Forestry nurseries still drill most planting holes with hand-held augers, which is slow and hard on backs. An integrator of field automation wants a tracked agricultural field robot with a planting auger. It follows a surveyed lane by itself, stops at each spot, drills and drives on.

The integrator sets each machine up for one customer's site. The row may lie on either side of the lane, at a distance that stays the same all season. The front carries ballast or the customer's own oil-driven tool. The ground is soft, rutted and muddy. The machine works in rain and at up to 35 °C, far from mains power, and gets its daily service there with hand tools.

The integrator buys 20 a year and aims at a build cost below €45,000.

| Need | Target or limit |
|---|---|
| Width of running gear | 900 mm |
| Length, width, height | 3.0 x 2.4 x 1.6 m |
| Mass with ballast | 1,100 kg |
| Mean ground pressure | 45 kPa |
| Clearance under the body | at least 90 mm |
| Travel | 3.5 km/h; climbs and holds on 15°; turns on the spot on level ground |
| Hole | 250 mm across, to suit the root ball; at least 300 mm deep |
| Row | 600 to 800 mm from the lane's middle; holes within 50 mm of plan |
| Soil loads on the auger | 390 N m peak, 2 kN thrust |
| Auger tip while travelling | at least 200 mm up |
| Rate | 120 holes an hour, 2 m apart |
| Payload | 150 kg at the front, 150 kg at the rear |
| Front lift | at least 150 mm |
| Working time | 4 h, then ready again in 10 min |
| Front tool supply | 15 l/min; ISO 7241-A couplers, two 1/2 in and a 3/8 in drain |
| Positioning antennas | 5/8-11 thread |
| Emergency stop | ISO 13850, on the machine and by radio |

The designer's answer:

### What the ground asks of the tracks

At 1,100 kg the machine weighs 10.8 kN. Each track is 180 mm wide and bears over 703 mm, from idler to last roller, so the pressure is 10.8 kN / (2 x 0.703 x 0.18 m²) = 43 kPa.

- **Climbing 15°:** 2.8 kN for the slope and 1.6 kN rolling resistance (assumed at 15% of the load), 4.4 kN in all.
- **Turning on the spot:** with a friction of 0.7, each track needs 0.7 x 10.8 x 0.703 / (4 x 0.62) + 0.8 = 2.9 kN.

A 200 cm³ hydraulic hub drive gives 430 N m at 160 bar and about 85% efficiency. The track's cords run at 137.5 mm radius, so each track pulls 3.1 kN. That covers both cases singly, but not a spot turn on the slope.

For handling I also assume a 500 N push on the nose and a 1 kN pull on a snagged hose.

### The main choices

| Question | Chosen | Rejected, and why |
|---|---|---|
| Power | 16 kW diesel and gear pumps | Battery: 4 h at 8 kW is 32 kWh, some 210 kg at 150 Wh/kg, and a 10-minute recharge needs 190 kW |
| Auger feed | Vertical slide | Parallel links: a 700 mm link drifts 46 mm sideways over a 500 mm stroke |
| Row distance | Head clamped by hand on a beam | Powered shift: a cylinder, guide and valve section for a setting made once a season |
| Hood | Folded sheet | Moulded shell: a €20,000 mould adds €1,000 to each of the first year's machines |

The engine lies in the front half, the tanks behind it and the mast at the tail.

### A straight hole beside the lane

The carriage travels 600 mm. From 2 mm above the soil the auger's tip goes 350 mm down and 250 mm up. The blades reach 337 mm deep, and the flight's top then still stands just above the soil, so the spoil gets out.

The tool beam is 100 x 100 x 5 tube. Four M12 bolts clamp the head to it, 599 to 920 mm from the middle.

The feed cylinder has a 40 mm bore and a 25 mm rod. Lifting, 55 bar on the 766 mm² annulus, less 6 bar on the 1,257 mm² bore, gives 3.46 kN, or 3.4 kN after a little friction. A stuck auger stops the return flow and with it the 6 bar, so the pull rises to 55 bar x 766 mm² = 4.2 kN. With the head fully out, that bends the beam at the carriage to 4.2 kN x 763 mm / 54,000 mm³ = 59 MPa, without counting the brace above it.

Four cam followers run in two channels and take the pitch. They cannot take side load, so four more grip a central wear-steel bar against roll. Their rows are 249 mm apart. A stuck auger loads one of them with 4.2 x 0.8 / 0.249 = 13.5 kN at the 800 mm row, and 15.5 kN fully out. This is the slide's hardest load. At full depth the lower followers still run 13 mm inside the rails' ends.

The cylinder's barrel swings on trunnions and its rod eye is spherical, so the rod carries hardly any side load.

### Keeping both ends on the ground

At 950 kg, with the centre of mass near the tracks' middle, an upward push of 9.3 x 0.475 / 1.775 = 2.5 kN at the auger lifts the tail. The down stroke is therefore reduced to 10 bar, 1.26 kN. The carriage with beam, head and auger adds about 1.2 kN of weight, and I count on 0.5 kN of losses in the return line and the guides, which leaves about 2 kN. Without these losses the push would reach the 2.5 kN limit.

A stuck auger pulls the tail down instead. On the level 9.3 x 0.475 / 0.825 = 5.4 kN would tip the machine over its sprockets. On 15° with the tail downhill, and the centre of mass assumed 0.5 m up, 9.3 x (0.475 x cos 15° - 0.5 x sin 15°) / 0.825 = 3.7 kN would do it. A feed relief of 85 bar would allow 6.5 - 1.2 = 5.3 kN, so it is set at 55 bar, which allows 4.2 - 1.2 = 3.0 kN. The 3.4 kN of a normal lift still carry the 1.2 kN of the carriage and 1.0 kN of soil and its drag.

Five iron weights of about 20 kg at the nose balance the tail. Each front cylinder pulls 160 bar x 876 mm² = 14 kN on at least 88 mm, so the lift is rated at 2.3 kN m. A payload of 150 kg on 282 mm needs 0.41 kN m.

### Holding the track's tension

In reverse, the peak drive of 490 N m pulls the idler back with 2 x 3.56 = 7.1 kN. The recoil spring is held at about 7 kN by a rod and nut, so it hardly gives in reverse, yet yields up to 20 mm to a stone. Letting the grease out frees another 32 mm to take the track off.

### Sharing the oil and shedding the heat

The pumps give 18, 18 and 21 l/min. Spindle and feed together need about 33 l/min, more than the third section has. While the tracks stand, one travel section is carried over, which makes 39 l/min. A front tool that runs during drilling would get only about 6 l/min of this, so the controller then slows spindle and feed to 39 - 15 = 24 l/min. All three sections at 160 bar would take 15.2 kW before losses, so full travel and full drilling do not run together.

Two fans blow through the water and oil cooler into a sealed duct and out of the left side. Tanks and electronics stand in the incoming air.

### Making twenty a year

| Pieces | Material | Process |
|---|---|---|
| Chassis plates, cheeks, mast, carriage | S235, S355 | laser, brake, sawing, welding |
| Hood panels | DC01, mostly 2 mm | laser, brake, powder coat |
| Rollers, axles | C45 | turning |
| Pins, spindle | 42CrMo4 | turning, milling |
| Sprockets, guide bar | 450 HB wear steel | laser or sawing |
| Weights, idlers | grey iron | sand casting |
| Bell housing | A356 | sand casting, turning |
| Slide blocks | phosphor bronze | milling |

Laser-cut work needs no tooling. Thin walls get rivet nuts, since they are too thin to tap. Engine, pumps, valves, cylinders, hub drives, tracks, bearings and sensors are bought.

### Cables, hoses and the stop

The control looms plug into sixteen keyed sockets on a sealed box; lamps and fans are wired from the fuse box. Hoses to the carriage hang in loops behind the mast. Each rear shoulder carries a stop button; with one on the left alone, only the radio would serve on the right. The two lie in series on their own loom to a safety relay, which the radio stop also opens. The valves then centre, the spring brakes close, holding valves lock lift and feed, and the engine stops.

### Order of assembly and service

1. Weld and coat the tub with its mast; bolt on the track units and pin on the front lift.
2. Lower in the engine with its pump, then add valves, tanks, cooler and battery.
3. Bolt down the subframe, mount the control box on it, then screw on the hood.
4. Hang the weights, lower the carriage into the mast and close it with the mast head.
5. Clamp on the auger head and pin the auger.

The hood comes off from outside with M6 screws. The line filter's bowl drops through the mast head.

### Check against the brief

| Target | Verdict |
|---|---|
| Running gear | met, 804 mm over the hub drives |
| Length, width, height | met, 2.68 x 2.11 x 1.45 m |
| Mass, ground pressure | about 950 kg and 37 kPa; to be weighed |
| Clearance | met in travel, 103 mm under the travel motors; at full depth the feed's stroke sensor comes down to 410 - 350 = 60 mm, and the buyer has to say whether that will do |
| Speed | met, 12 x 72 mm x 82 rpm = 4.3 km/h |
| 15° slope | pull and brakes suffice, 6.2 kN for 4.4 kN and 4.4 kN held by each brake; grip in mud, and balance with the auger uphill or downhill, to be tested |
| Spot turn | 2.9 of 3.1 kN; to be tested |
| Hole, tip height | met, 250 mm across, 337 mm deep; tip 252 mm up |
| Row | met on the left, 599 to 920 mm; on the right the head fits the beam, and machines for that side get auger hoses longer by twice the row's distance, 1.2 to 1.6 m; these hoses aren't in the model yet, and their run past the mast is to be drawn, then tested |
| 50 mm accuracy | antennas 1.33 m apart for heading; to be tested |
| Auger torque | 390 N m at the relief pressure, with no margin; losses in the lines take it below, so a larger motor has to be worked out, then tested |
| Thrust | about 2 kN, close to the 2.5 kN that lifts the tail; to be tested |
| Rate | strokes and travel take 10 of 30 s, or at most 10 x 33 / 24 = 14 s while a front tool runs; to be tested in soil |
| Payloads | lift torque and beam suffice; welded frames to be tested |
| Front lift | met, 212 mm |
| Working time, refill | 16 l at 2.6 l/h is 6 h; to be tested |
| Front supply, antennas | met, 21 l/min while the auger rests and 39 - 24 = 15 l/min while it drills, with spindle and feed slowed; threads as asked |
| Stop, rain, 35 °C | a stop button on each side, and the radio stop; the stop circuit's performance level and the cooling at 35 °C are still to be calculated; all to be tested |
| Hand-tool service | met for hood panels and track tension; access to the filters to be tested |
| Cost | not costed, so not shown until the parts list is priced; folded sheet, hand-set offset and bought hydraulics serve it |

Weak spots, which stay open:

- A stuck auger rocks the machine back onto its sprockets, so the controller stops the feed when it pitches. That case and the followers' 15.5 kN need a test. Whether the 3.0 kN left at 55 bar still free the auger has to be tested too. Rocking starts at 9.3 x 0.228 / 1.072 = 2.0 kN, so a foot at the tail has to be worked out before release; more ballast at the nose would let the auger's thrust lift the tail sooner.
- The oil rests only 30 / 57 = 0.5 min in its tank; a baffle helps it shed air. If a test shows foam, the tank must grow.
- Running loads take about 35 A of the alternator's 40 A. Its output when hot has to be looked up; if that is too low, a larger one must go in.

design.py (build123d, millimetres) builds the pieces and their assembly, and ends with product, the parts list, where each made piece names the folder of its shop programs. Its other words: bodies: what moves as one, the first standing still; joins: how the copies of a body hold; joints: a tree, each at 0 in the pose drawn; stops: copies that meet at the end of a range; loops: pins that close a linkage; couples: gears, screws, belts and cables; springs: their two ends; cables: drawn only; order: each copy with the way it comes from, and how far; show: about six seconds of the product at work; digs: goes into the ground; carries: the load of its use; yearly: how many are made in a year; spec: the ratings, loads, sizes and flows of such a product; drives: what moves each axis; tools: tool points with their payload; tolerances: datums, sizes and fits that matter, by piece. Part 1 of 6:

FILE: design.py
"""Tracked diesel-hydraulic nursery robot with a front ballast lift and a rear planting auger.

x runs from the nose to the tail, -y is the robot's left, z is up. Frame plates and hood panels are
drawn in the robot's own stations and heights; everything else about its own axis or seat.
"""
from functools import cache
from math import acos, atan2, cos, degrees, hypot, pi, radians, sin, tan

from build123d import *


X, Y, Z = Vector(1, 0, 0), Vector(0, 1, 0), Vector(0, 0, 1)
SIDES = (-1, 1)  # left, right; the right side mirrors the left
CLEAR = {3: 3.4, 4: 4.5, 5: 5.5, 6: 6.6, 8: 9, 10: 11, 12: 13.5, 20: 21, 22: 22.3}  # ISO 273; 22.3 is IEC 60947-5-1
PITCH = {3: 0.5, 4: 0.7, 5: 0.8, 6: 1, 8: 1.25, 10: 1.5, 12: 1.75, 16: 2, 20: 2.5}
RIVET_HOLE, RIVET_L, RIVET_THREAD = {6: 9, 8: 11, 10: 13}, {6: 15, 8: 17, 10: 21}, {6: 9, 8: 10, 10: 12}  # flush rivet nuts as set
HOSE_WAY_D = 60  # lined with a grommet

# ---- Track units
TRACK_Y, TRACK_W, LINKS = 310, 180, 38
TRACK_T, TREAD_H, CORD_DEPTH = 36, 18, 11.5  # the cords lie 11.5 under the running face
GUIDE_IN, GUIDE_OUT, GUIDE_H = 14, 32, 20
WINDOW_L, WINDOW_W = 44, 26
SPROCKET_X, SPROCKET_Z, SPROCKET_R, SPROCKET_T, TEETH, TOOTH_H = 474, 178, 126, 20, 12, 21
IDLER_X, IDLER_R, IDLER_W, IDLER_HUB_R, IDLER_HUB_W, IDLER_WEB = -475, 116, 26, 40, 46, 14
IDLER_Z = TRACK_T + IDLER_R
ROLLER_XS, ROLLER_R, ROLLER_W, ROLLER_GAP, ROLLER_WAIST_R = (-312, -42, 228), 68, 130, 76, 28
ROLLER_Z = TRACK_T + ROLLER_R
ROLLER_BORE, ROLLER_GROOVE = 34, (44, 34)  # diameter, width; the slackened idler enters the groove
AXLE_D, AXLE_COLLAR_D, BEARING_D, BEARING_W = 25, 31, 52, 15  # sealed ball bearing 6205-2RS
AXLE_TAP = 26
AXLE_PLAY, WHEEL_FIT, END_PLAY = 0.015, 0.012, 0.3  # the bearings slide on the standing axles and float between their stops; they are tight in the wheels, M7
SHAFT_FIT, SEAT_FIT = 0.02, 0.04  # of the lower tapered bearing on its shaft, m6; of cups and bushes, P7
ROLLER_SEAT = 41.3  # from the middle to each bearing
HUB_BEARING_W, CIRCLIP_T, CIRCLIP_GROOVE = 37, 2, (55, 2.15)  # the idler's double-row wheel bearing 25 x 52 x 37 and its circlip DIN 472
RUNNER_D, RUNNER_W, SHIM_T, SHIM_SECTION = 30, 12.5, 6, (34, 4)  # what lies between each bearing and its wall
BEAM_X0, BEAM_X1, BEAM_Z0, BEAM_CREASE_Z, BEAM_Z1 = -540, 305, 80, 192, 240
BEAM_IN, BEAM_TOP_Y, SHELL_T, WALL_T, END_T = 69, 42, 5, 12, 8
BEAM_WINDOW_XS, IDLER_NOTCH_X, EYE_X = (70, 168), -355, -290
PAD_XS, PAD_Z, PAD_T, PAD_HOLES = (-330, 200), 194, 20, (96, 44)
DRUM_D, SPROCKET_PCD, DRIVE_SPIGOT_D, DRIVE_PCD, DRIVE_BOLTS = 165, 186, 140, 170, 8
DRIVE_FLANGE_R, DRIVE_SEAT_R, DRIVE_GUSSET_T = 100, 116, 20
YOKE_IN, YOKE_ARM_T, YOKE_T, YOKE_X, SPRING_Z = HUB_BEARING_W / 2 + SHIM_T, 10, 12, -345, 170  # tensioner
RECOIL, SLACKEN = 20, 32  # the idler's way back against its spring, and with the grease let out
SPRING_D, SPRING_WIRE, SPRING_FITTED, SPRING_FREE, SPRING_COILS = 70, 14, 200, 229, 9  # 7.2 kN held by the rod's nut, 12.1 kN on its stop
SPRING_GRADE = "oil-tempered SiCr spring wire EN 10270-2 FDSiCr, 1620 MPa"
SPRING_X, SPRING_ROD_D, SPRING_ROD_L, SPRING_THREAD_L, BULKHEAD_X = YOKE_X + YOKE_T, 20, 253, 40, 50
SPRING_SPIGOT_D, SPRING_SEAT_T, SPRING_SEAT_RIM, ADJUSTER_CUP = 41, 12, 4, (40, 54)  # both ends of the spring are centred
SPRING_NUT_X = SPRING_X + SPRING_FITTED + SPRING_SEAT_T
GUIDE_XS, GUIDE_SECTION, BLOCK_L, BLOCK_R, BLOCK_FLOOR = (-535, -400), (60, 30, 5), 60, 4, 14

# ---- Chassis
PLATE = 5
TUB_Y = TRACK_Y - BEAM_IN - WALL_T - PAD_T
TUB_IN = TUB_Y - PLATE
TUB_X0, TUB_X1, TUB_Z0, CHIN_X, CHIN_Z = -760, 615, 150, -670, 300
FLOOR_Z, ARCH_X, ARCH_Z = 408, -526, 608
CROSS_XS, CROSS_SIZE, PAN_XS, PAN_T, PAN_Y = (-620, *PAD_XS, 585), 60, (-660, 612), 3, 150
PAN_DIP_XS, PAN_DIP = (396, 565), 44  # it passes under the travel motors at 45 degrees
BAY_X1, SHELF_X1, DROP_X, DROP_Y = 170, -560, 575, 70
FRONT_TUBE, FRONT_TUBE_Z = 40, 392
LIFT_HOSE_HOLE = (-672, 562)

# ---- Front lift and ballast
LIFT_Y, PIVOT, RAM_BASE, RAM_EYE = 272, (-815, 345), (-570, 460), (-920, 470)
LIFT_RANGE = (-23, 22)
CHEEK_T, CHEEK_GAP, ARM_T, HUB_D, BUSH_D, PIN_D = 12, 52, 15, 44, 24, 20
PIN_HEAD, PIN_THREAD, PIN_FLOAT = (30, 6), (16, 26), 0.5  # diameter, length; a fork stays free by the float
PIN_FLATS = 24  # a spanner holds the head while the lock nut goes on
EAR_W, EAR_H, ARM_EAR_T = 48, 64, 10
CLEVIS_W = ARM_T + 2 * ARM_EAR_T
FORK_W = CHEEK_GAP + 2 * CHEEK_T
RAM_L = hypot(RAM_EYE[0] - RAM_BASE[0], RAM_EYE[1] - RAM_BASE[1])
RAM_D, RAM_BORE, RAM_ROD_D, RAM_BODY_L, RAM_PORTS = 50, 40, 22, 232, (44, 184)  # the piston bottoms before the rod's eye reaches the gland
CARRIER_X, CARRIER_Z, CARRIER_TILT = -1014, 363, 12  # the carrier's sizes run from the arms' front edge, and lean with it
POST_SECTION, POST_Y, POST_HEIGHTS = (40, 50), 256, (-108, 66)
BAR_T, BAR_Y, BAR_HEIGHTS = 15, 242, (-86, 64)
WEIGHTS, WEIGHT_T, WEIGHT_ROD, WEIGHT_ROD_L, SLEEVE_L, HOOK_DEPTH = 5, 67, (-83, 14), 630, 116, 36
KEEPER_HEIGHT = -50  # a screw keeps the pack on its bar
PACK_Y = WEIGHTS * WEIGHT_T / 2
LIFT_SENSOR_Y, SENSOR_REACH, AIR_GAP, MAGNET_SIZE = 125, 35, 3, (18, 7)
MAGNET_ARM_Y, MAGNET_ARM_W, MAGNET_ARM_T, MAGNET_ARM_R = LIFT_SENSOR_Y + SENSOR_REACH + AIR_GAP + MAGNET_SIZE[1], 14, 12, 70
SHELF_WAY, SHELF_WAY_D = (TUB_X0 + 22, 170), 20  # the sensor's lead

# ---- Hood
SKIN, SEAM = 2, 1
HOOD_Y, SEAM_Z, SHOULDER_Z, DECK_Z = 360, 909, 1000, 1105
NOSE_X, NOSE_Y, NOSE_Z0, BROW_Z, CORNER_X, SPLIT_X, TAIL_X = -842, 195, 578, 943, -757, -120, 700
FLANGE_Z, FLANGE_Y = DECK_Z - SKIN, 200
DECK_Y = HOOD_Y - (FLANGE_Z - SHOULDER_Z)  # the shoulders slope at 45 degrees
NOSE_SLOPE = (SHOULDER_Z - BROW_Z) / (CORNER_X - NOSE_X)
DECK_X0, DECK_SPLIT_X, DECK_X1 = NOSE_X + (FLANGE_Z - BROW_Z) / NOSE_SLOPE, 228, 608
ARCH_R = 88
SCREW_OFF, SEAM_OFF, MID_ROW_Z, PANEL_HOLE = 12, 14, 628, 7
MESH_X, MESH_Z, MESH_W, MESH_H, MESH_RISE, MESH_STEP = -54, 458, 268, 210, 54, (310, 61)
MESH_T, MESH_LAP, MESH_HOLE, MESH_PITCH = 1, 10, 11, 12
DUCT_XS, DUCT_ZS, DUCT_W, DUCT_SEAL = (-72, 542), (443, 806), 51, 10  # its edge presses 3 into the seal
EXHAUST = (-250, 800)
COUPLER_Y, COUPLER_ZS, TAIL_COUPLER_Y, TAIL_COUPLER_ZS = -140, (854, 793, 726), -275, (632, 580)
BACKING_T, BACKING_EDGE, TAIL_HOSE_WAY = 8, 20, (-250, 900)
HEADLAMP = ((16, 656), (150, 673), (150, 722))  # along the cheek, height
HEADLAMP_SCREWS = ((11, 663), (158, 671), (156, 729))
STOP_AT, DISPLAY_AT, ROCKER_AT, KEY_AT, THROTTLE_AT = (-60, 72), (71, 76), (191, 74), (264, 74), (365, 88)  # station, way up the shoulder
DISPLAY_SIZE, DISPLAY_HOLES, THROTTLE_SLOT, THROTTLE_HOLES = (162, 100, 10), (130, 70), 66, 34
BAFFLE_XS, BAFFLE_Z = (-470, -188), 947
LIDAR_X, LIDAR_Z, LIDAR_HOLES, LIDAR_PLUG = -702, 1094, 36, (62, 17)
PEDESTAL_XS, PEDESTAL_Y, PEDESTAL_SCREW_XS, LIDAR_PLATE_T = (-738, -643), 62, (-724, -686), 15
CAMERA_X, CAMERA_HOLES, DOME_X = -783, 56, 550
ANTENNA_XS, ANTENNA_POST_H, STUD_D, STUD_PITCH = (-546, 787), 32, 15.875, 25.4 / 11  # 5/8-11 survey stud
FILLER_AT, FILLER_D, FILLER_L, BREATHER_OFF = (-165, 85), 68, 50, 29
DECK_SCREW_XS, ROOF_Y, TABLET_XS = (-570, -220, -160, -90, 200, 260, 580), 220, (-220, -160)
TNC_OFF = 58  # an antenna's socket, from its axis
DECK_WAYS, DECK_WAY_D = ((ANTENNA_XS[0] + TNC_OFF, 0), (TABLET_XS[1] + 20, -170), (ANTENNA_XS[0] + TNC_OFF, -22)), 12  # leads of the front antenna, the tablet and the lidar

# ---- Subframe of 50 x 25 x 3 tube
TUBE_W, TUBE_H, TUBE_WALL = 50, 25, 3
FRAME_Y, FRAME_X0, FRAME_X1 = HOOD_Y - SKIN, -750, TAIL_X - SKIN
SILL_X0, SILL_Z, SILL_BOLT_XS = ARCH_X + 1, FLOOR_Z + TUBE_H / 2, (-440, 40, 560)
SILL_SLEEVE_D = 14
POST_Z0, POST_Z1, NOSE_POST_Z0 = FLOOR_Z + TUBE_H, SEAM_Z - TUBE_W / 2, ARCH_Z + 4
POST_XS, NOSE_POST_X, TAIL_POST_X = (SILL_X0 + TUBE_W / 2, SPLIT_X), FRAME_X0 + TUBE_H / 2, FRAME_X1 - TUBE_H / 2
COLUMN_XS = (NOSE_POST_X, POST_XS[0] - SCREW_OFF, SPLIT_X - SCREW_OFF, SPLIT_X + SCREW_OFF, 160, 430, TAIL_POST_X)
SIDE_SCREWS = ([(x, SEAM_Z + k * SEAM_OFF) for k in SIDES for x in COLUMN_XS] + [(x, SILL_Z) for x in COLUMN_XS[1:]]
               + [(x, MID_ROW_Z) for x in (*COLUMN_XS[:4], TAIL_POST_X)])
TAIL_SCREW_ZS, NOSE_SCREW_Y, CHEEK_SCREW_U = (500, 820), 165, 160
RIB_T, RIB_W, RIB_ZS = 12, 24, (MID_ROW_Z, SEAM_Z - SEAM_OFF)
BOW_XS, BOW_T, ROOF_XS, ROOF_Z = (-585, -100, 410), 6, (-598, 605), FLANGE_Z - SKIN - TUBE_H / 2
HEADER_Y, HEADER_Z, HEADER_HOLES = 120, 1060, 100  # the coolant's header tank hangs on the front bow
BOX_RAIL_XS, BOX_RAIL_Z = (-20, 330), POST_Z1 + TUBE_H / 2

# ---- Engine bay
BELL_X, CRANK_Z, FOOT_XS, FOOT_Y, FOOT_Z, FOOT_T = -120, 470, (-350, -70), 160, -80, 12  # feet from the crank's end
SUMP_XS, ALTERNATOR_AT, ALTERNATOR_D = (-300, -120), (134, 135), 104  # the engine swings 15 on its mounts before it meets the chassis
MOUNT_H, BEARER_SECTION = 40, (60, 40, 4)
BELL_R, BELL_PCD, BELL_L, BELL_FLANGE, BELL_PILOT_D = 140, 254, 104, 12, 222
FLYWHEEL_T, COUPLING_PCD, COUPLING_T = 35, 170, 10
PUMP_HOLES, PUMP_PILOT_D, PUMP_FLANGE, PUMP_SHAFT_ROW = (71.5, 96.2), 36.5, 18, 32.5  # European group 2 flange: one row of holes lies 32.5 from the shaft, the other 63.7
PUMP_RISE, PUMP_INLET = PUMP_HOLES[1] / 2 - PUMP_SHAFT_ROW, (66, -50)  # the body's middle over the shaft; the mouth of the inlet elbow
MANIFOLD_X, MANIFOLD_Y, MANIFOLD_Z, MANIFOLD_HOLES, EAR_T = -205, 140, 240, 70, 8
SILENCER_AXIS, SILENCER_D, SILENCER_L, SHIELD_GAP, SHIELD_XS = (100, EXHAUST[1] - CRANK_Z - MANIFOLD_Z), 130, 280, 13, (-100, 120)  # from its flange
FUEL_FILTER_X, FUEL_FILTER_Z, BLOCK_Y = -65, 170, 100
TANK_SPOTS, TANK_SIZES, TANK_H, TANK_LID_T = ((38, 216), (385, 208)), ((232, 164), (390, 180)), 440, 10  # fuel, 16 l; oil, 30 l
TANK_FEET = (((-134, 12), (-134, 62), (134, 62)), ((-213, 20), (213, -48), (213, 20), (213, 70)))
TANK_TOP = FLOOR_Z + PLATE + TANK_H + TANK_LID_T
FINE, OUTLET_D, OUTLET_PITCH, SUCTION_HOSE = 1.5, 42, 2, (40, 32)  # the fittings' threads: M20 x 1.5 and M42 x 2; outside and bore
OUTLET_SPOTS, DRAIN_SPOTS = ((-70, -48), (-83, -48)), ((0, -48), (-19, -48))  # in each base
SENDER_SPOTS, RETURN_SPOTS, MOUTH_SPOTS, BREATHER_SPOT = ((85, -50), (-120, -50)), ((85, 45), (60, -55)), ((40, 0), (120, 10)), (-5, 50)  # in each lid; the mouths take filler neck and filter
WEIR_X, WEIR_H, WEIR_GAP = 25, 300, 30  # the baffle between the oil's return and its outlet
OUTLET_BOSS, DRAIN_BOSS, TAIL_L = (54, 62, 12), (30, 40, 8), 28  # spigot, flange, height
NECK_D, NECK_H, ELBOW_R, ELBOW_LEG, ELBOW_WALL = 38, 45, 35, 15, 4
RETURN_HOLES, RETURN_BOWL_D, RETURN_INLET = 114, 84, (-64, 32)
COOLER_Y, COOLER_XS, COOLER_T, COOLER_TOP, COOLER_FOOT_XS = -272, (-60, 530), 56, 800, (-85, 555)
FAN_XS, FAN_Z, FAN_D, FAN_HOLES = (88, 382), 624, 280, 220
TRAVEL_VALVE_AT, TOOL_VALVE_AT, SECTION_W = (430, -60), (-20, 760), 40
BATTERY_X, BATTERY_SIZE, TIE_Y, TIE_L = -657, (175, 242, 190), 140, 220  # EN 50342 case L2
FUSE_BOX_AT, FUSE_BOX_HOLES, EARTH_AT, LUG_T = (-350, -256), 184, (-490, -240), 3
ISOLATOR_SPOT, ISOLATOR_HOLES, ISOLATOR_H, KNOB_D = (-380, 265), 92, 62, 44  # its knob stands out of the right front panel
BOX_Y, BOX_SIZE, BOX_WALL, BOX_FEET, BOX_MOUNT_H, BOX_SEAL_T, TRAY_T = -35, (400, 230, 92), 4, (350, 160), 15, 1, 5
BOX_X, BOX_Z = sum(BOX_RAIL_XS) / 2, POST_Z1 + TUBE_H + BOX_MOUNT_H + BOX_SEAL_T
TRAY_Z, LID_T, LID_HOLES = BOX_Z + BOX_WALL + TRAY_T, 16, (382, 212)
SOCKET_PITCH, SOCKET_Z, SOCKET_IN, SOCKET_OUT = 25, 72, 10, 42
SOCKETS = {"console": "Loom", "stop button": "Loom", "supply": "Power", "engine": "Loom", "lift sensor": "Loom", "nose camera": "Network", "lidar": "Network", "front antenna": "Aerial",
           "left whip": "Aerial", "track sensors": "Loom", "travel coils": "Loom", "tool coils": "Loom", "carriage": "Loom", "tail camera": "Network", "rear antenna": "Aerial",
           "right whip": "Aerial"}  # eight in each end of the box, from the left; no two have the same key
BOARD_AT, BOARD_SIZE, BOARD_HOLES, STANDOFF_H = (-72, 42), (170, 130, 1.6), (160, 120), 10
PLUG_H = 13  # Mini-Fit headers; no two have as many poles
PLUGS = {"safety": ((-76, 35), 2), "engine": ((-50, 35), 14), "travel coils": ((-15, 35), 8), "tool coils": ((42, 35), 16), "supply": ((-68, -24), 6),
         "console": ((-55, -55), 10), "bus": ((-22, -55), 4), "sensors": ((30, -55), 12)}  # place on the board, poles
MODULES = {"Navigation computer": ((-80, -66), (130, 80, 42), 0), "Satellite receiver": ((56, 56), (70, 55, 25), 90),
           "Radio modem": ((56, -56), (70, 55, 25), 90), "Safety relay": ((118, 0), (100, 45, 56), 90),
           "Backup battery": ((169, 0), (98, 44, 52), 90)}  # place on the tray, case, turn
MODULE_EAR, MODULE_EAR_T = 7, 3.5

# ---- Mast, carriage and tool beam
RAIL_SECTION, RAIL_Y, RAIL_X0 = (73, 40, 10), 200, TUB_X1 + PLATE
GUIDE_BAR = (20, 40)  # thick, wide; it takes the roll of the off-centre auger
MAST_WAY_Y, MAST_WAY_Z, MAST_WAY_SIZE = 84, 1072, (108, 26)  # hoses and looms pass the mast wall above the carriage
RAIL_X = RAIL_X0 + RAIL_SECTION[0] / 2
HEAD_T, HEAD_XS, HEAD_Y, HEAD_BOLT_XS, HEAD_BOLT_Y, MAST_LUG_T = 15, (610, 815), 252, (639, 676), 220, 20
HEAD_Z = DECK_Z - HEAD_T
FEED_X, FEED_PIN_Z, UPRIGHT_W, UPRIGHT_T, UPRIGHT_GAP, STRAP_Z = 669, 1421, 58, 10, 76, 1366
FEED_BALL, FEED_EYE_W, FEED_FLOAT, SPACER_SECTION = (29, 16), 13, 3, (30, 4)  # spherical plain bearing GE 20; it floats each way on its pin
FEED_RANGE, FEED_ROD_D, FEED_BARREL_ZS, FEED_PISTON_ZS = (-350, 250), 25, (430, 1115), (695, 730)
FEED_VALVE_Z, FEED_PIPE_R, FEED_PIPE_TURN, FEED_PIPE_D = 650, 32, 35, 12
TRUNNION_Y, TRUNNION_BLOCK, TRUNNION_HOLES = 30, (76, 25, 40), 52  # the barrel swings in two blocks under the lower tie
CARRIAGE_X0, CARRIAGE_Y, CARRIAGE_T, CARRIAGE_ZS = 635, 157, 10, (465, 810)
TIE_XS, TIE_ZS, TIE_T, TIE_SLOT, WEB_T = (632, 784), (470, 790), 15, 56, 8
TIE_NOSE_Y, TIE_SETBACK = 70, 6  # beside the trunnion blocks the ties' front edge stands back, to pass the rivet nuts of the tool valve
TRUNNION_Z = TIE_ZS[0] - TRUNNION_BLOCK[2] / 2
FOLLOWER_D, FOLLOWER_W, FOLLOWER_GAP, FOLLOWER_STUD, FOLLOWER_GRIP = 52, 24, 0.8, (20, 40.5), 25  # cam follower NUKR 52
FOLLOWER_ZS, FOLLOWER_PLAY, SIDE_FOLLOWER_X = (513, 762), 0.5, 649
SIDE_FOLLOWER_Y = GUIDE_BAR[1] / 2 + FOLLOWER_PLAY + FOLLOWER_D / 2
TOOL_X, TOOL_Z, TOOL_TUBE, TOOL_Y, CAP_T = 950, 510, 100, 1050, 5  # the right half
CHORD = ((520, TOOL_Z + TOOL_TUBE / 2), (520, 614), (335, 698))  # y, z of the brace over the beam
CHORD_XS, CHORD_T = (916, 976), 6
COVER_Y, COVER_XS, COVER_KNEE_Z, COVER_TOP_Y, COVER_Z, COVER_TOP_XS = 193, (668, 815), 1237, 150, 1308, (712, 822)
COVER_T, COVER_SCREW_X, COVER_SCREW_ZS, TAB_T, LAMP_AT = 3, 770, (1126, 1159), 6, (730, 1205)
LINE_FILTER_AT, LINE_FILTER_HOLES, BOWL_D, WHIP_AT = (748, -30), 50, 56, ((650, 172), (824, -205))

# ---- Auger head
AUGER_X, AUGER_Y, OFFSET_RANGE = 1300, -610, (-11, 310)
CLAMP_T, CLAMP_HOLES, CLAMP_H, STRAP_W, BACK_W = 12, (146, 112.4), 172, 50, 260
BRACKET_Z, BRACKET_T, BRACKET_W, BRACKET_X1, BRACKET_DEPTHS = 525, 6, 200, 1425, (98, 36)
HOUSING_ZS, HOUSING_D, HOUSING_NOSE_D, FLANGE_D, FLANGE_T, FLANGE_PCD = (-58, 85), 136, 110, 184, 15, 160  # from the bracket's top
CONE_D, CUP_D, TAPER_W, TAPER_ZS, LOCK_NUT = 50, 80, 20, (-40, 63), (70, 11)  # tapered roller bearing 32010 X, their outer faces, nut KM10
MOTOR_SPIGOT_D, MOTOR_HOLES, MOTOR_FLANGE = 82.55, 106.4, 16  # SAE A two-bolt flange
SPLINES, SPLINE_D, SPLINE_ROOT_D, SPLINE_W, SPLINE_L = 6, 25.4, 21.6, 6.35, 40  # SAE J499 6B, 1 inch
NIPPLE_AT = Rot(0, 0, 30) * Location(Plane((HOUSING_D / 2, 0, 32), z_dir=X))  # greases both bearings
COLLAR_D, SPINDLE_TOP, HEX_AF, HEX_ZS, CROSS_BOLT_Z, CROSS_HOLE = 60, 77, 35, (-140, -70), -105, 12.5
SEAL_W, SEAL_LEAD, SEAL_LEAD_L = 10, 20, 5  # the lead-in of DIN 3760: degrees, length
AUGER_HUB_D, AUGER_HUB_ZS = 62, (378, 453)
AUGER_D, CORE_D, CORE_WALL, CORE_ZS, AUGER_CAP_T = 250, 127, 4, (52, 370), 8
FLIGHT_PITCH, FLIGHT_T, FLIGHTS, AUGER_TURN = 150, 4, 4, 23
CUTTER_T, TOOTH_R, TOOTH_W, TOOTH_HOLES = 12, 91, 56, 26
TOOTH_LEAD, TOOTH_SPLAY = 40, 25  # the edge lies ahead of the radius and runs inward, so it sweeps from the pilot's 55 to the flight's 125
PILOT_L, PILOT_STUD_L, PILOT_BOSS = 38, 24, (40, 26)


# ======================================================================== places
def seat(point, way):
    """A place whose own z points along way."""
    return Location(Plane(tuple(point), z_dir=way))


def seats(points, way):
    return [seat(p, way) for p in points]


def span(size, middle=0):
    return middle - size / 2, middle + size / 2


def grid(size, z=0, centre=(0, 0)):
    """The four corners of a hole pattern."""
    return [(centre[0] + i * size[0] / 2, centre[1] + j * size[1] / 2, z) for i in SIDES for j in SIDES]


def circle(diameter, count, z=0, start=0):
    """A bolt circle."""
    return [(diameter / 2 * cos(a), diameter / 2 * sin(a), z) for a in (radians(start + 360 * k / count) for k in range(count))]


def on(place, points, way=Z):
    """Seats given in a piece's own coordinates, where that piece stands."""
    return [place * s for s in seats(points, way)]


def side_view(y):
    """For a plate drawn as seen from the left, with its middle at y."""
    return Pos(0, y, 0) * Rot(90, 0, 0)


def end_view(x):
    """For a plate drawn as seen from the tail, with its middle at x."""
    return Location(Plane.YZ.offset(x))


def outward(x, y, z, side):
    """For a round piece that lies across the robot, its own z pointing out of that side."""
    return Location(Plane((x, y, z), x_dir=X, z_dir=Y * side))


def in_track(x, out, z, side):
    return outward(x, side * (TRACK_Y + out), z, side)


def cheek(side, inset=0):
    """The plane of a nose cheek: its x runs back from the nose's corner, its z points out."""
    run = Vector(CORNER_X - NOSE_X, side * (HOOD_Y - NOSE_Y), 0).normalized()
    out = run.cross(Z) * -side
    return Plane(Vector(NOSE_X, side * NOSE_Y, 0) - out * inset, x_dir=run, z_dir=out)


def nose_z(x):
    return BROW_Z + (x - NOSE_X) * NOSE_SLOPE


SHOULDER = Plane((0, -HOOD_Y, SHOULDER_Z), x_dir=X, z_dir=(0, -1, 1))
FACET = Plane((CAMERA_X, 0, nose_z(CAMERA_X)), x_dir=(1, 0, NOSE_SLOPE), z_dir=(-NOSE_SLOPE, 0, 1))
ENGINE_AT = Pos(BELL_X, 0, CRANK_Z)
BELL_AT = ENGINE_AT * Location(Plane.YZ)
SILENCER_AT, SHIELD_Y = ENGINE_AT * Pos(MANIFOLD_X, MANIFOLD_Y, MANIFOLD_Z), SILENCER_AXIS[0] + SILENCER_D / 2 + SHIELD_GAP
SHIELD_TAPS = seats([(x, SHIELD_Y, SILENCER_AXIS[1]) for x in SHIELD_XS], Y)
TANK_AT, TANK_LID_AT = ([Pos(*spot, z) for spot in TANK_SPOTS] for z in (FLOOR_Z, TANK_TOP))
NECK_AT, RETURN_FILTER_AT = (at * Pos(*spot) for at, spot in zip(TANK_LID_AT, MOUTH_SPOTS))
FAN_AT = [outward(x, COOLER_Y + COOLER_T / 2, FAN_Z, 1) for x in FAN_XS]
HEADER_AT, HEADER_POINTS = Pos(BOW_XS[0] + BOW_T / 2, HEADER_Y, HEADER_Z), [(4, y, 0) for y in span(HEADER_HOLES)]
ISOLATOR_AT, ISOLATOR_POINTS = Pos(*ISOLATOR_SPOT, FLOOR_Z), [(x, 20, 6) for x in span(ISOLATOR_HOLES)]
VALVE_AT = [Pos(*TRAVEL_VALVE_AT, FLOOR_Z), Location(Plane((TUB_X1, *TOOL_VALVE_AT), x_dir=Y, z_dir=-X))]
VALVE_SECTIONS = (2, 4)
BOX_AT, TRAY_AT = Pos(BOX_X, BOX_Y, BOX_Z), Pos(BOX_X, BOX_Y, TRAY_Z)
MODULE_AT = {name: TRAY_AT * Pos(*at) * Rot(0, 0, turn) for name, (at, _, turn) in MODULES.items()}
RAM_AT = [Location(Plane((RAM_BASE[0], s * LIFT_Y, RAM_BASE[1]), x_dir=Y, z_dir=(RAM_EYE[0] - RAM_BASE[0], 0, RAM_EYE[1] - RAM_BASE[1]))) for s in SIDES]
HEAD_AT, AUGER_AT = Pos(AUGER_X, AUGER_Y, BRACKET_Z), Pos(AUGER_X, AUGER_Y, 0) * Rot(0, 0, AUGER_TURN)
SPINDLE_AT = HEAD_AT * Rot(0, 0, AUGER_TURN)
TOOTH_AT = [AUGER_AT * Rot(0, 0, turn) * Pos(TOOTH_R, 0, CORE_ZS[0] - CUTTER_T) for turn in (0, 180)]
ANTENNA_AT = [Pos(x, 0, z) for x, z in zip(ANTENNA_XS, (DECK_Z, COVER_Z))]
LIFT_SENSOR_AT = Location(Plane((TUB_X0, LIFT_SENSOR_Y, PIVOT[1]), x_dir=Y, z_dir=-X))
MAGNET_AT = seat((PIVOT[0], MAGNET_ARM_Y, PIVOT[1]), -Y)
CONTROL_AT = [Location(SHOULDER) * Pos(*at) for at in (STOP_AT, ROCKER_AT, KEY_AT)]
STOP_BUTTON_AT = [CONTROL_AT[0], Rot(0, 0, 180) * Location(SHOULDER) * Pos(-STOP_AT[0], STOP_AT[1])]  # one on each rear shoulder
DISPLAY_ON, THROTTLE_ON = Location(SHOULDER) * Pos(*DISPLAY_AT), Location(SHOULDER) * Pos(*THROTTLE_AT)
COUPLER_AT = seats([(NOSE_X, COUPLER_Y, z) for z in COUPLER_ZS], -X)
TAIL_COUPLER_AT = [Location(Plane((TAIL_X, TAIL_COUPLER_Y, z), x_dir=Y, z_dir=X)) for z in TAIL_COUPLER_ZS]
LAMP_ON = [outward(LAMP_AT[0], s * COVER_Y, LAMP_AT[1], s) for s in SIDES]
MOUNT_AT = [ENGINE_AT * Pos(x, s * FOOT_Y, FOOT_Z - MOUNT_H) for x in FOOT_XS for s in SIDES] + [Pos(x, COOLER_Y, FLOOR_Z) for x in COOLER_FOOT_XS]
PIN_AT = [outward(x, s * (LIFT_Y + FORK_W / 2), z, s) for s in SIDES for x, z in (PIVOT, RAM_BASE)]
CLEVIS_PIN_AT = [outward(RAM_EYE[0], s * (LIFT_Y + CLEVIS_W / 2), RAM_EYE[1], s) for s in SIDES]
MAST_W = UPRIGHT_GAP + 2 * UPRIGHT_T
MAST_PIN_AT = outward(FEED_X, -MAST_W / 2, FEED_PIN_Z, -1)
CARRIER = Pos(CARRIER_X, 0, CARRIER_Z) * Rot(0, CARRIER_TILT, 0)
SLEEVE_AT = [CARRIER * outward(WEIGHT_ROD[0], s * PACK_Y, WEIGHT_ROD[1], s) for s in SIDES]
FOLLOWER_AT = ([outward(RAIL_X, s * CARRIAGE_Y, z, s) for s in SIDES for z in FOLLOWER_ZS]
               + seats([(SIDE_FOLLOWER_X, s * SIDE_FOLLOWER_Y, z) for s in SIDES for z in FOLLOWER_ZS], -X))
TURN_OVER = Rot(180, 0, 0)


def behind(place, depth):
    """The seat on the far face of whatever is that deep under place."""
    return place * Pos(0, 0, -depth) * TURN_OVER


def under(places, depth):
    """The seats on whatever lies that deep under each place."""
    return [at * Pos(0, 0, -depth) for at in places]


def valve_feet(sections, z=0):
    return grid((sections * SECTION_W + 84, 60), z)


def module_ears(name, z=0):
    return [(i * (MODULES[name][1][0] / 2 + MODULE_EAR), 0, z) for i in SIDES]


def cheek_seats(side, points):
    return [seat(cheek(side).origin + cheek(side).x_dir * u + Z * z, cheek(side).z_dir) for u, z in points]


STRAP_X = TOOL_X - TOOL_TUBE / 2 - CLAMP_T
BACK_X = TOOL_X + TOOL_TUBE / 2 + CLAMP_T
CLAMP_POINTS = [p[:2] for p in grid(CLAMP_HOLES, centre=(AUGER_Y, TOOL_Z))]
NOSE_SEATS = seats([(NOSE_X, s * NOSE_SCREW_Y, z) for s in SIDES for z in RIB_ZS], -X) + [p for s in SIDES for p in cheek_seats(s, [(CHEEK_SCREW_U, z) for z in RIB_ZS])]
DECK_POINTS = [(x, s * ROOF_Y) for x in DECK_SCREW_XS for s in SIDES]
PAD_POINTS = [p[:2] for x in PAD_XS for p in grid(PAD_HOLES, centre=(x, PAD_Z))]
TOOTH_POINTS = [(i * TOOTH_HOLES / 2, 0, -10) for i in SIDES]
CAMERA_POINTS = [(0, i * CAMERA_HOLES / 2, 0) for i in SIDES]
THROTTLE_POINTS = [(i * THROTTLE_HOLES / 2, 0, 0) for i in SIDES]
SENSOR_POINTS = [(i * 32, 0, 6) for i in SIDES]
TRUNNION_GRID = (TRUNNION_HOLES, 2 * TRUNNION_Y + TRUNNION_BLOCK[1])
PINS = [(p, FORK_W + PIN_FLOAT) for p in PIN_AT] + [(p, CLEVIS_W + PIN_FLOAT) for p in CLEVIS_PIN_AT] + [(MAST_PIN_AT, MAST_W + PIN_FLOAT)]
PAD_SEATS = [seat((x, s * TUB_IN, z), Y * -s) for s in SIDES for x, z in PAD_POINTS]
BATTERY_TIE_AT = seats([(BATTERY_X, s * TIE_Y, FLOOR_Z) for s in SIDES], Z)
BOX_MOUNT_AT = on(BOX_AT, grid(BOX_FEET, -BOX_MOUNT_H - BOX_SEAL_T))

# Screws: standard, size, length, and the seat of each head. Class 10.9, zinc flake, set with thread lock;
# those in plastics and those of the hood's panels, which come off for service, have a nylon patch instead.
SCREWS = {
    "Roller bolt": ("ISO4017", 12, 25, [p for s in SIDES for x in ROLLER_XS for p in (in_track(x, BEAM_IN + SHELL_T, ROLLER_Z, s), in_track(x, -BEAM_IN - WALL_T, ROLLER_Z, s) * TURN_OVER)]),
    "Idler screw": ("ISO4762", 12, 45, [outward(IDLER_X, s * TRACK_Y + k * (YOKE_IN + YOKE_ARM_T + BLOCK_FLOOR), IDLER_Z, k) for s in SIDES for k in SIDES]),
    "Drive screw": ("ISO4762", 10, 25, [p for s in SIDES for p in on(in_track(SPROCKET_X, -BEAM_IN - WALL_T, SPROCKET_Z, s), circle(DRIVE_PCD, DRIVE_BOLTS, start=22.5), -Z)]),
    "Sprocket screw": ("ISO4762", 10, 35, [p for s in SIDES for p in on(in_track(SPROCKET_X, SPROCKET_T / 2, SPROCKET_Z, s), circle(SPROCKET_PCD, DRIVE_BOLTS))]),
    "Track unit screw": ("ISO4762", 12, 25, under(PAD_SEATS, -2.5)),
    "Pan screw": ("ISO7380", 8, 20, seats([(x, s * PAN_Y, TUB_Z0 - PAN_T) for x in CROSS_XS for s in SIDES], -Z)),
    "Coupling screw": ("ISO4762", 8, 25, on(BELL_AT, circle(COUPLING_PCD, 4, FLYWHEEL_T + COUPLING_T, 45))),
    "Bell screw": ("ISO4762", 8, 25, on(BELL_AT, circle(BELL_PCD, 6, BELL_FLANGE))),
    "Pump screw": ("ISO4762", 8, 35, on(BELL_AT, grid(PUMP_HOLES, BELL_L + PUMP_FLANGE, (0, PUMP_RISE)))),
    "Manifold screw": ("ISO4762", 8, 20, [ENGINE_AT * seat((MANIFOLD_X + i * MANIFOLD_HOLES / 2, s * (MANIFOLD_Y + EAR_T), MANIFOLD_Z), Y * s) for s in SIDES for i in SIDES]),
    "Fuel filter screw": ("ISO4762", 8, 20, on(ENGINE_AT, [(FUEL_FILTER_X + i * 22, -BLOCK_Y - EAR_T, FUEL_FILTER_Z) for i in SIDES], -Y)),
    "Shield screw": ("ISO7380", 6, 12, under([SILENCER_AT * at for at in SHIELD_TAPS], -SKIN)),
    "Header screw": ("ISO4762", 6, 12, on(HEADER_AT, HEADER_POINTS, X)),
    "Tank screw": ("ISO4762", 8, 20, [p for at, feet in zip(TANK_AT, TANK_FEET) for p in on(at, [(x, y, PLATE) for x, y in feet])]),
    "Return filter screw": ("ISO4762", 8, 16, on(RETURN_FILTER_AT, [(x, 0, EAR_T) for x in span(RETURN_HOLES)])),
    "Valve screw": ("ISO4762", 8, 25, [p for at, n in zip(VALVE_AT, VALVE_SECTIONS) for p in on(at, valve_feet(n, 10))]),
    "Fan screw": ("ISO4762", 6, 16, [p for at in FAN_AT for p in on(at, grid((FAN_HOLES, FAN_HOLES), 6))]),
    "Fuse box screw": ("ISO4762", 6, 20, seats([(FUSE_BOX_AT[0] + i * FUSE_BOX_HOLES / 2, FUSE_BOX_AT[1], FLOOR_Z + 6) for i in SIDES], Z)),
    "Isolator screw": ("ISO4762", 6, 20, on(ISOLATOR_AT, ISOLATOR_POINTS)),
    "Earth screw": ("ISO4762", 8, 20, seats([(*EARTH_AT, FLOOR_Z + LUG_T)], Z)),
    "Sill screw": ("ISO4762", 8, 40, seats([(x, s * (FRAME_Y - TUBE_W / 2), POST_Z0) for s in SIDES for x in SILL_BOLT_XS], Z)),
    "Module screw": ("ISO4762", 4, 8, [p for name in MODULES for p in on(MODULE_AT[name], module_ears(name, MODULE_EAR_T))]),
    "Board screw": ("ISO4762", 3, 6, on(TRAY_AT, grid(BOARD_HOLES, STANDOFF_H + BOARD_SIZE[2], BOARD_AT))),
    "Lid screw": ("ISO4762", 6, 30, on(BOX_AT, grid(LID_HOLES, BOX_SIZE[2] + LID_T))),
    "Keeper screw": ("ISO4017", 12, 35, on(CARRIER, [(-POST_SECTION[0], 0, KEEPER_HEIGHT)], X)),
    "Sensor screw": ("ISO4762", 6, 20, on(LIFT_SENSOR_AT, SENSOR_POINTS)),
    "Trunnion screw": ("ISO4762", 10, 50, seats(grid(TRUNNION_GRID, TIE_ZS[0] - TRUNNION_BLOCK[2], (FEED_X, 0)), -Z)),
    "Mast head screw": ("ISO4017", 12, 35, seats([(x, s * HEAD_BOLT_Y, DECK_Z) for s in SIDES for x in HEAD_BOLT_XS], Z)),
    "Side screw": ("ISO7380", 6, 16, [seat((x, s * HOOD_Y, z), Y * s) for s in SIDES for x, z in SIDE_SCREWS]),
    "Baffle screw": ("ISO7380", 6, 16, [seat((x, s * HOOD_Y, BAFFLE_Z), Y * s) for s in SIDES for x in BAFFLE_XS]),
    "Nose screw": ("ISO7380", 6, 12, NOSE_SEATS),
    "Tail screw": ("ISO7380", 6, 16, seats([(TAIL_X, s * (FRAME_Y - TUBE_W / 2), z) for s in SIDES for z in TAIL_SCREW_ZS], X)),
    "Deck screw": ("ISO7380", 6, 16, seats([(x, y, DECK_Z) for x, y in DECK_POINTS if y > 0 or x not in TABLET_XS], Z)),
    "Tablet screw": ("ISO7380", 6, 25, seats([(x, -ROOF_Y, DECK_Z + 8) for x in TABLET_XS], Z)),
    "Cover screw": ("ISO7380", 6, 12, [seat((COVER_SCREW_X, s * COVER_Y, z), Y * s) for s in SIDES for z in COVER_SCREW_ZS]),
    "Line filter screw": ("ISO7380", 6, 12, seats([(LINE_FILTER_AT[0], LINE_FILTER_AT[1] + i * LINE_FILTER_HOLES / 2, COVER_Z) for i in SIDES], Z)),
    "Lidar screw": ("ISO4762", 4, 20, seats(grid((LIDAR_HOLES, LIDAR_HOLES), LIDAR_Z - LIDAR_PLATE_T, (LIDAR_X, 0)), -Z)),
    "Pedestal screw": ("ISO7380", 6, 16, [seat((x, s * PEDESTAL_Y, LIDAR_Z - LIDAR_PLATE_T / 2), Y * s) for s in SIDES for x in PEDESTAL_SCREW_XS]),
    "Headlamp screw": ("ISO7380", 4, 10, cheek_seats(-1, HEADLAMP_SCREWS) + cheek_seats(1, HEADLAMP_SCREWS)),
    "Camera screw": ("ISO7380", 4, 10, [behind(p, SKIN) for at in (Location(FACET), Pos(DOME_X, 0, DECK_Z)) for p in on(at, CAMERA_POINTS)]),
    "Display screw": ("ISO7380", 4, 8, [behind(p, SKIN) for p in on(DISPLAY_ON, grid(DISPLAY_HOLES))]),
    "Throttle screw": ("ISO7380", 4, 10, on(THROTTLE_ON, THROTTLE_POINTS)),
    "Antenna screw": ("ISO4762", 10, 16, [behind(at, sheet) for at, sheet in zip(ANTENNA_AT, (SKIN, COVER_T))]),
    "Clamp bolt": ("ISO4017", 12, 150, seats([(STRAP_X, y, z) for y, z in CLAMP_POINTS], -X)),  # 30 N m, without thread lock
    "Housing bolt": ("ISO4017", 10, 40, on(HEAD_AT, circle(FLANGE_PCD, 6, -BRACKET_T), -Z)),
    "Motor screw": ("ISO4762", 12, 35, on(HEAD_AT, [(0, i * MOTOR_HOLES / 2, HOUSING_ZS[1] + MOTOR_FLANGE) for i in SIDES])),
    "Cross bolt": ("ISO4017", 12, 80, on(SPINDLE_AT, [(0, AUGER_HUB_D / 2, CROSS_BOLT_Z)], Y)),
    "Tooth screw": ("ISO4762", 10, 20, [p for at in TOOTH_AT for p in on(at, TOOTH_POINTS, -Z)]),
}
# Lock nuts ISO 7040: size, and the seat of each
NUTS = {
    "Mount nut": (10, [at * Pos(0, 0, MOUNT_H + FOOT_T) for at in MOUNT_AT]),
    "Battery nut": (6, under(BATTERY_TIE_AT, -BATTERY_SIZE[2] - PLATE)),
    "Box nut": (6, on(TRAY_AT, grid(BOX_FEET))),
    "Pin nut": (16, [behind(at, grip + 3) for at, grip in PINS]),
    "Weight nut": (20, [at * Pos(0, 0, SLEEVE_L + 3) for at in SLEEVE_AT]),
    "Spring nut": (SPRING_ROD_D, seats([(SPRING_NUT_X, s * TRACK_Y, SPRING_Z) for s in SIDES], X)),
    "Clamp nut": (12, seats([(BACK_X, y, z) for y, z in CLAMP_POINTS], X)),
    "Housing nut": (10, on(HEAD_AT, circle(FLANGE_PCD, 6, FLANGE_T))),
    "Cross nut": (12, on(SPINDLE_AT, [(0, -AUGER_HUB_D / 2, CROSS_BOLT_Z)], -Y)),
}
PANEL_NUT_AT = [behind(at, SKIN) for at in CONTROL_AT] + [behind(at, SKIN + BACKING_T) for at in COUPLER_AT + TAIL_COUPLER_AT] + [behind(at, COVER_T) for at in LAMP_ON] + [behind(STOP_BUTTON_AT[1], SKIN)]
FOLLOWER_NUT_AT = [behind(at, FOLLOWER_GRIP) for at in FOLLOWER_AT]


def frame_member(at):
    """The tube of the subframe that a screw of the hood goes into."""
    x, y, z = at.position
    if z > POST_Z1:
        name = "Roof rail" if z > SHOULDER_Z else "Waist rail"
    elif z < POST_Z0:
        name = "Sill"
    elif SILL_X0 < x < TUB_X1:
        return f"Side post-{1 + 2 * (y > 0) + (x > SPLIT_X - TUBE_W)}"
    else:
        name = "Nose post" if x < 0 else "Tail post"
    return f"{name}-{1 + (y > 0)}"


def set_in(name, places, each=None):
    """Seats with the copy that they lie in, when each copy has so many of them."""
    return [(at, f"{name}-{k // (each or len(places)) + 1}") for k, at in enumerate(places)]


def screw_feet(name, depth):
    return under(SCREWS[name][3], depth)


# Rivet nuts, where a wall is too thin to be tapped: size, and for each the seat and the copy that it is set in
RIVET_NUTS = {
    "Hood rivet nut": (6, [(at, frame_member(at)) for at in screw_feet("Side screw", SKIN) + screw_feet("Tail screw", SKIN) + seats([(*p, FLANGE_Z - SKIN) for p in DECK_POINTS], Z)]
                       + set_in("Box rail", BOX_MOUNT_AT, 2)),
    "Baffle rivet nut": (6, set_in("Rain baffle", screw_feet("Baffle screw", SKIN), 2)),
    "Plate rivet nut": (6, set_in("Floor plate", screw_feet("Fuse box screw", 6) + screw_feet("Isolator screw", 6)) + set_in("Battery shelf", BATTERY_TIE_AT) + set_in("Tub nose", screw_feet("Sensor screw", 6))),
    "Chassis rivet nut": (8, set_in("Floor plate", screw_feet("Tank screw", PLATE) + screw_feet("Sill screw", TUBE_H) + screw_feet("Earth screw", LUG_T) + screw_feet("Valve screw", 10)[:4])
                          + set_in("Mast wall", screw_feet("Valve screw", 10)[4:]) + set_in("Cross member", screw_feet("Pan screw", PAN_T), 2)),
    "Mount rivet nut": (10, set_in("Engine bearer", MOUNT_AT[:4], 2) + set_in("Floor plate", MOUNT_AT[4:])),
}


# ======================================================================== features
CUT = Mode.SUBTRACT


def outline(corners):
    """A sketch through the corners; a third number rounds that corner."""
    points = [tuple(c[:2]) for c in corners]
    if sum(a[0] * b[1] - a[1] * b[0] for a, b in zip(points, points[1:] + points[:1])) < 0:
        points.reverse()
    with BuildSketch() as sketch:
        Polygon(*points, align=None)
        for u, v, radius in (c for c in corners if len(c) == 3):
            fillet(sketch.vertices().sort_by_distance((u, v, 0))[0], radius)
    return sketch.sketch


def both_ways(half):
    """The corners of an outline that is symmetric about its second axis."""
    return [*half, *[(-c[0], *c[1:]) for c in reversed(half)]]


def oblong(us, vs, radius=0):
    return outline([(u, v, radius) if radius else (u, v) for u, v in ((us[0], vs[0]), (us[1], vs[0]), (us[1], vs[1]), (us[0], vs[1]))])


def holes(points, diameter):
    with Locations(*[tuple(p[:2]) for p in points]):
        Circle(diameter / 2, mode=CUT)


def slot(a, b, width, mode=CUT):
    with Locations(((a[0] + b[0]) / 2, (a[1] + b[1]) / 2)):
        SlotCenterToCenter(hypot(b[0] - a[0], b[1] - a[1]), width, rotation=degrees(atan2(b[1] - a[1], b[0] - a[0])), mode=mode)


def rivet_holes(copy, axes=(0, 1)):
    """The holes for the rivet nuts of a plate; axes are those of its sketch."""
    for size, places in RIVET_NUTS.values():
        for point in (tuple(at.position) for at, host in places if host == copy):
            holes([[point[k] for k in axes]], RIVET_HOLE[size])


def block(xs, ys, zs, radius=0, mode=Mode.ADD):
    extrude(Plane.XY.offset(min(zs)) * oblong(xs, ys, radius), amount=abs(zs[1] - zs[0]), mode=mode)


def round_bar(start, way, length, diameter, mode=Mode.ADD):
    with Locations(seat(start, way)):
        Cylinder(diameter / 2, length, align=(Align.CENTER, Align.CENTER, Align.MIN), mode=mode)


def hexagon(start, way, length, across_flats, mode=Mode.ADD):
    extrude(Plane(tuple(start), z_dir=way) * outline([p[:2] for p in circle(across_flats / cos(pi / 6), 6)]), amount=length, mode=mode)


def pierce(places, diameter, depth):
    """A hole into the work under each seat."""
    with Locations(*places):
        Cylinder(diameter / 2, depth, align=(Align.CENTER, Align.CENTER, Align.MAX), mode=CUT)

def turn(profile, mode=Mode.ADD):
    """A profile of (radius, z) revolved about z."""
    revolve(Plane.XZ * outline(profile), Axis.Z, mode=mode)


def both_ends(half):
    """The corners of a turned profile that is the same at both ends."""
    return [*half, *[(c[0], -c[1], *c[2:]) for c in reversed(half)]]


def box_tube(width, height, wall, radius, plane, ends):
    """Hollow section, drawn on plane and running along its normal."""
    section = oblong(span(width), span(height), radius) - oblong(span(width - 2 * wall), span(height - 2 * wall), radius - wall)
    extrude(plane.offset(ends[0]) * section, amount=ends[1] - ends[0])


def frame_tube(width, height, plane, ends):
    box_tube(width, height, TUBE_WALL, 5, plane, ends)


def channel(section):
    """A channel with its back on the first axis."""
    width, depth, wall = section
    return outline(both_ways([(width / 2, 0), (width / 2, depth), (width / 2 - wall, depth), (width / 2 - wall, wall)]))


def fold(facets, thick, radius, seams=()):
    """Bent sheet from its outside faces. Each further facet is a flange whose first two corners lie on its bend;
    seams are edges (facet, from, to, the neighbour's normal) that stand back for a corner weld."""
    corners = [[Vector(p) for p in facet] for facet in facets]
    inside = sum((p for facet in corners for p in facet), Vector()) / sum(map(len, corners))
    faces = [Face(Wire.make_polygon(facet)) for facet in corners]
    normals = [f.normal_at() * (1 if f.normal_at().dot(f.center() - inside) > 0 else -1) for f in faces]

    def set_back(k, a, b, by):
        way = normals[k].cross(b - a).normalized()
        way *= 1 if way.dot(faces[k].center() - a) > 0 else -1
        faces[k] = faces[k].split(Plane(a + way * by, z_dir=way))
        return a + way * by

    for k, a, b, neighbour in seams:
        set_back(k, Vector(a), Vector(b), thick * tan(radians(normals[k].get_angle(neighbour) / 2)))
    bends = []
    for k, (a, b, *_) in list(enumerate(corners))[1:]:
        base = next(i for i in range(k) if all(abs((p - corners[i][0]).dot(normals[i])) < 1e-4 for p in (a, b)))
        angle = normals[base].get_angle(normals[k])
        back = (radius + thick) * tan(radians(angle / 2))
        bends.append((base, k, angle, set_back(base, a, b, back), set_back(k, a, b, back)))
    with BuildPart() as sheet:
        for face, normal in zip(faces, normals):
            extrude(face, amount=thick, dir=-normal)
        for base, k, angle, start, end in bends:
            along, down = normals[base].cross(normals[k]).normalized(), -normals[base]
            reach = [[(v.center() - at).dot(along) for v in faces[i].vertices() if (v.center() - at).cross(along).length < 1e-4] for i, at in ((base, start), (k, end))]
            p, q = start + along * max(map(min, reach)), start + along * min(map(max, reach))
            revolve(Face(Wire.make_polygon([p, q, q + down * thick, p + down * thick])), Axis(start + down * (radius + thick), along), angle)
    return sheet.part


def strip(path, way, ends):
    """The facets of a strip that follows path and is wide along way."""
    return [[Vector(a) + way * ends[0], Vector(a) + way * ends[1], Vector(b) + way * ends[1], Vector(b) + way * ends[0]] for a, b in zip(path, path[1:])]


# ======================================================================== standard parts
@cache
def make_rod(size, length):
    with BuildPart() as part:
        round_bar((0, 0, 0), -Z, length, size)
    return part.part


@cache
def make_screw(standard, size, length):
    across, high, key = {"ISO4762": {3: (5.5, 3, 2.5), 4: (7, 4, 3), 6: (10, 6, 5), 8: (13, 8, 6), 10: (16, 10, 8), 12: (18, 12, 10)},
                         "ISO7380": {4: (7.6, 2.2, 2.5), 6: (10.5, 3.3, 4), 8: (14, 4.4, 5)},
                         "ISO4017": {10: (16, 6.4, 0), 12: (18, 7.5, 0)}}[standard][size]
    with BuildPart() as part:
        round_bar((0, 0, 0), -Z, length, size)
        if standard == "ISO4017":
            hexagon((0, 0, 0), Z, high, across)
        elif standard == "ISO4762":
            round_bar((0, 0, 0), Z, high, across)
        else:
            turn([(0, 0), (across / 2, 0), (across / 2, 0.25 * high), (0.4 * across, 0.65 * high), (0.25 * across, high), (0, high)])
        if key:
            hexagon((0, 0, high), -Z, 0.55 * high, key, CUT)
    return part.part


@cache
def make_nut(size):
    across, high, overall = {6: (10, 5.2, 7), 10: (16, 8.4, 11.4), 12: (18, 10.8, 14.4), 16: (24, 14.8, 19.6), 20: (30, 18, 24)}[size]
    with BuildPart() as part:
        hexagon((0, 0, 0), Z, high, across)
        round_bar((0, 0, 0), Z, overall, 0.9 * across)
        round_bar((0, 0, 0), Z, overall, size, CUT)
    return part.part


@cache
def make_ring(bore, outside, width):
    """A washer, bush, seal or bearing ring, standing on z = 0."""
    with BuildPart() as part:
        turn([(bore / 2, 0), (outside / 2, 0), (outside / 2, width), (bore / 2, width)])
    return part.part


@cache
def make_thin_nut(size, across, high):
    with BuildPart() as part:
        hexagon((0, 0, 0), Z, high, across)
        round_bar((0, 0, 0), Z, high, size, CUT)
    return part.part


@cache
def make_rivet_nut(size):
    """As set, flush with the wall; its sunk lip, its thin neck and the bulb behind the wall are left off"""
    with BuildPart() as part:
        round_bar((0, 0, 0), -Z, RIVET_L[size], RIVET_HOLE[size])
        round_bar((0, 0, 0), -Z, RIVET_L[size], size, CUT)
    return part.part


@cache
def make_bobbin(diameter, high, stud, stud_l):
    """A rubber mount with a stud at each end."""
    with BuildPart() as part:
        turn([(0, 0), (diameter / 2, 0), (diameter / 2, 3), (0.42 * diameter, high / 2), (diameter / 2, high - 3), (diameter / 2, high), (0, high)])
        round_bar((0, 0, -stud_l), Z, high + 2 * stud_l, stud)
    return part.part


@cache
def make_grommet(hole, sheet):
    r = hole / 2
    with BuildPart() as part:
        turn([(r - 3.5, 3), (r + 2, 3), (r + 2, 0), (r, 0), (r, -sheet), (r + 0.8, -sheet), (r + 0.8, -sheet - 2), (r - 1, -sheet - 4), (r - 3.5, -sheet - 4)])
    return part.part


@cache
def make_socket():
    """A bulkhead socket with the loom's plug on it."""
    with BuildPart() as part:
        turn([(0, -SOCKET_IN), (8, -SOCKET_IN), (8, 0), (7.6, 0), (7.6, 7), (10, 7), (10, 20), (8.5, 21), (8.5, SOCKET_OUT - 8), (5.5, SOCKET_OUT), (0, SOCKET_OUT)])
        hexagon((0, 0, 0), Z, 4, 19)
    return part.part


# ======================================================================== track units
def track_line(offset):
    """The track's way round sprocket, idler and last roller, offset from its running face; it starts behind the sprocket."""
    wheels = [(Vector(SPROCKET_X, SPROCKET_Z), SPROCKET_R), (Vector(IDLER_X, IDLER_Z), IDLER_R), (Vector(ROLLER_XS[-1], ROLLER_Z), ROLLER_R)]
    leaves = [degrees(atan2((b - a).Y, (b - a).X) - acos((ra - rb) / (b - a).length)) % 360 for (a, ra), (b, rb) in zip(wheels, wheels[1:] + wheels[:1])]
    with BuildLine() as line:
        arcs = [CenterArc(centre, radius + offset, start, end - start) for (centre, radius), start, end in zip(wheels + wheels[:1], [0, *leaves], [*leaves, 360])]
        runs = [Line(a @ 1, b @ 0) for a, b in zip(arcs, arcs[1:])]
    return [e.edge() for pair in zip(arcs, runs) for e in pair] + [arcs[-1].edge()]


def track_links(phase):
    """A place at each link, on the running face: x along the track, y into the loop."""
    edges, places = track_line(CORD_DEPTH), []
    for k in range(LINKS):
        way = (k + phase) % LINKS * sum(e.length for e in edges) / LINKS
        for edge in edges:
            if way <= edge.length:
                break
            way -= edge.length
        places.append(Location(Plane(edge @ (way / edge.length), x_dir=edge % (way / edge.length), z_dir=Z)) * Pos(0, CORD_DEPTH))
    return places


@cache
def make_track():
    groove = outline(both_ways([(21, -TRACK_T - 4), (14, TREAD_H - TRACK_T)]))
    guide = outline(both_ways([(17, -4), (7, GUIDE_H)]))
    with BuildPart() as part:
        extrude(Face(Wire(track_line(TRACK_T))) - Face(Wire(track_line(0))), amount=TRACK_W / 2, dir=Z, both=True)
        for side in SIDES:  # the tread bars of the two halves are staggered
            extrude([(at * groove).face() for at in track_links(side / 4)], amount=TRACK_W, dir=Z * side, mode=CUT)
            extrude([(at * Pos(0, 0, side * GUIDE_IN) * guide).face() for at in track_links(0.5)], amount=GUIDE_OUT - GUIDE_IN, dir=Z * side)
        with Locations(*[at * Pos(0, -TRACK_T / 2) for at in track_links(0)]):
            Box(WINDOW_L, TRACK_T + 12, WINDOW_W, mode=CUT)
    return part.part


@cache
def make_sprocket():
    with BuildPart() as part:
        with BuildSketch():
            Circle(SPROCKET_R)
            with PolarLocations(SPROCKET_R, TEETH):
                add(outline([(-3, -16), (TOOTH_H, -7, 5), (TOOTH_H, 7, 5), (-3, 16)]))
            fillet(ShapeList(v for v in vertices() if abs(hypot(v.X, v.Y) - SPROCKET_R) < 0.01), 4)
            Circle(DRUM_D / 2 + 0.05, mode=CUT)
            holes(circle(SPROCKET_PCD, DRIVE_BOLTS), CLEAR[10])
        extrude(amount=SPROCKET_T / 2, both=True)
    return part.part


DRIVE_TAPS = seats(circle(DRIVE_PCD, DRIVE_BOLTS, -BEAM_IN, 22.5), -Z)
DRUM_TAPS = seats(circle(SPROCKET_PCD, DRIVE_BOLTS, -SPROCKET_T / 2), Z)
DRIVE_PORT_Z = -205


@cache
def make_travel_motor():
    """The fixed part of the hub drive: motor, brake, port block and spindle."""
    with BuildPart() as part:
        turn([(0, -180), (60, -180), (65, -172), (65, -82), (DRIVE_SPIGOT_D / 2, -82), (DRIVE_SPIGOT_D / 2, -BEAM_IN), (DRIVE_FLANGE_R, -BEAM_IN),
              (DRIVE_FLANGE_R, -53), (76, -53), (76, -34), (44.9, -34), (44.9, 40), (0, 40)])
        block(span(90), span(80), (DRIVE_PORT_Z, -180), 12)
        for x in (-24, 24):
            hexagon((x, 0, DRIVE_PORT_Z), -Z, 16, 24)
        round_bar((0, 24, DRIVE_PORT_Z), -Z, 14, 14)  # speed sensor
        hexagon((0, -24, DRIVE_PORT_Z), -Z, 14, 17)  # case drain
        pierce(DRIVE_TAPS, 10, 16)
    return part.part
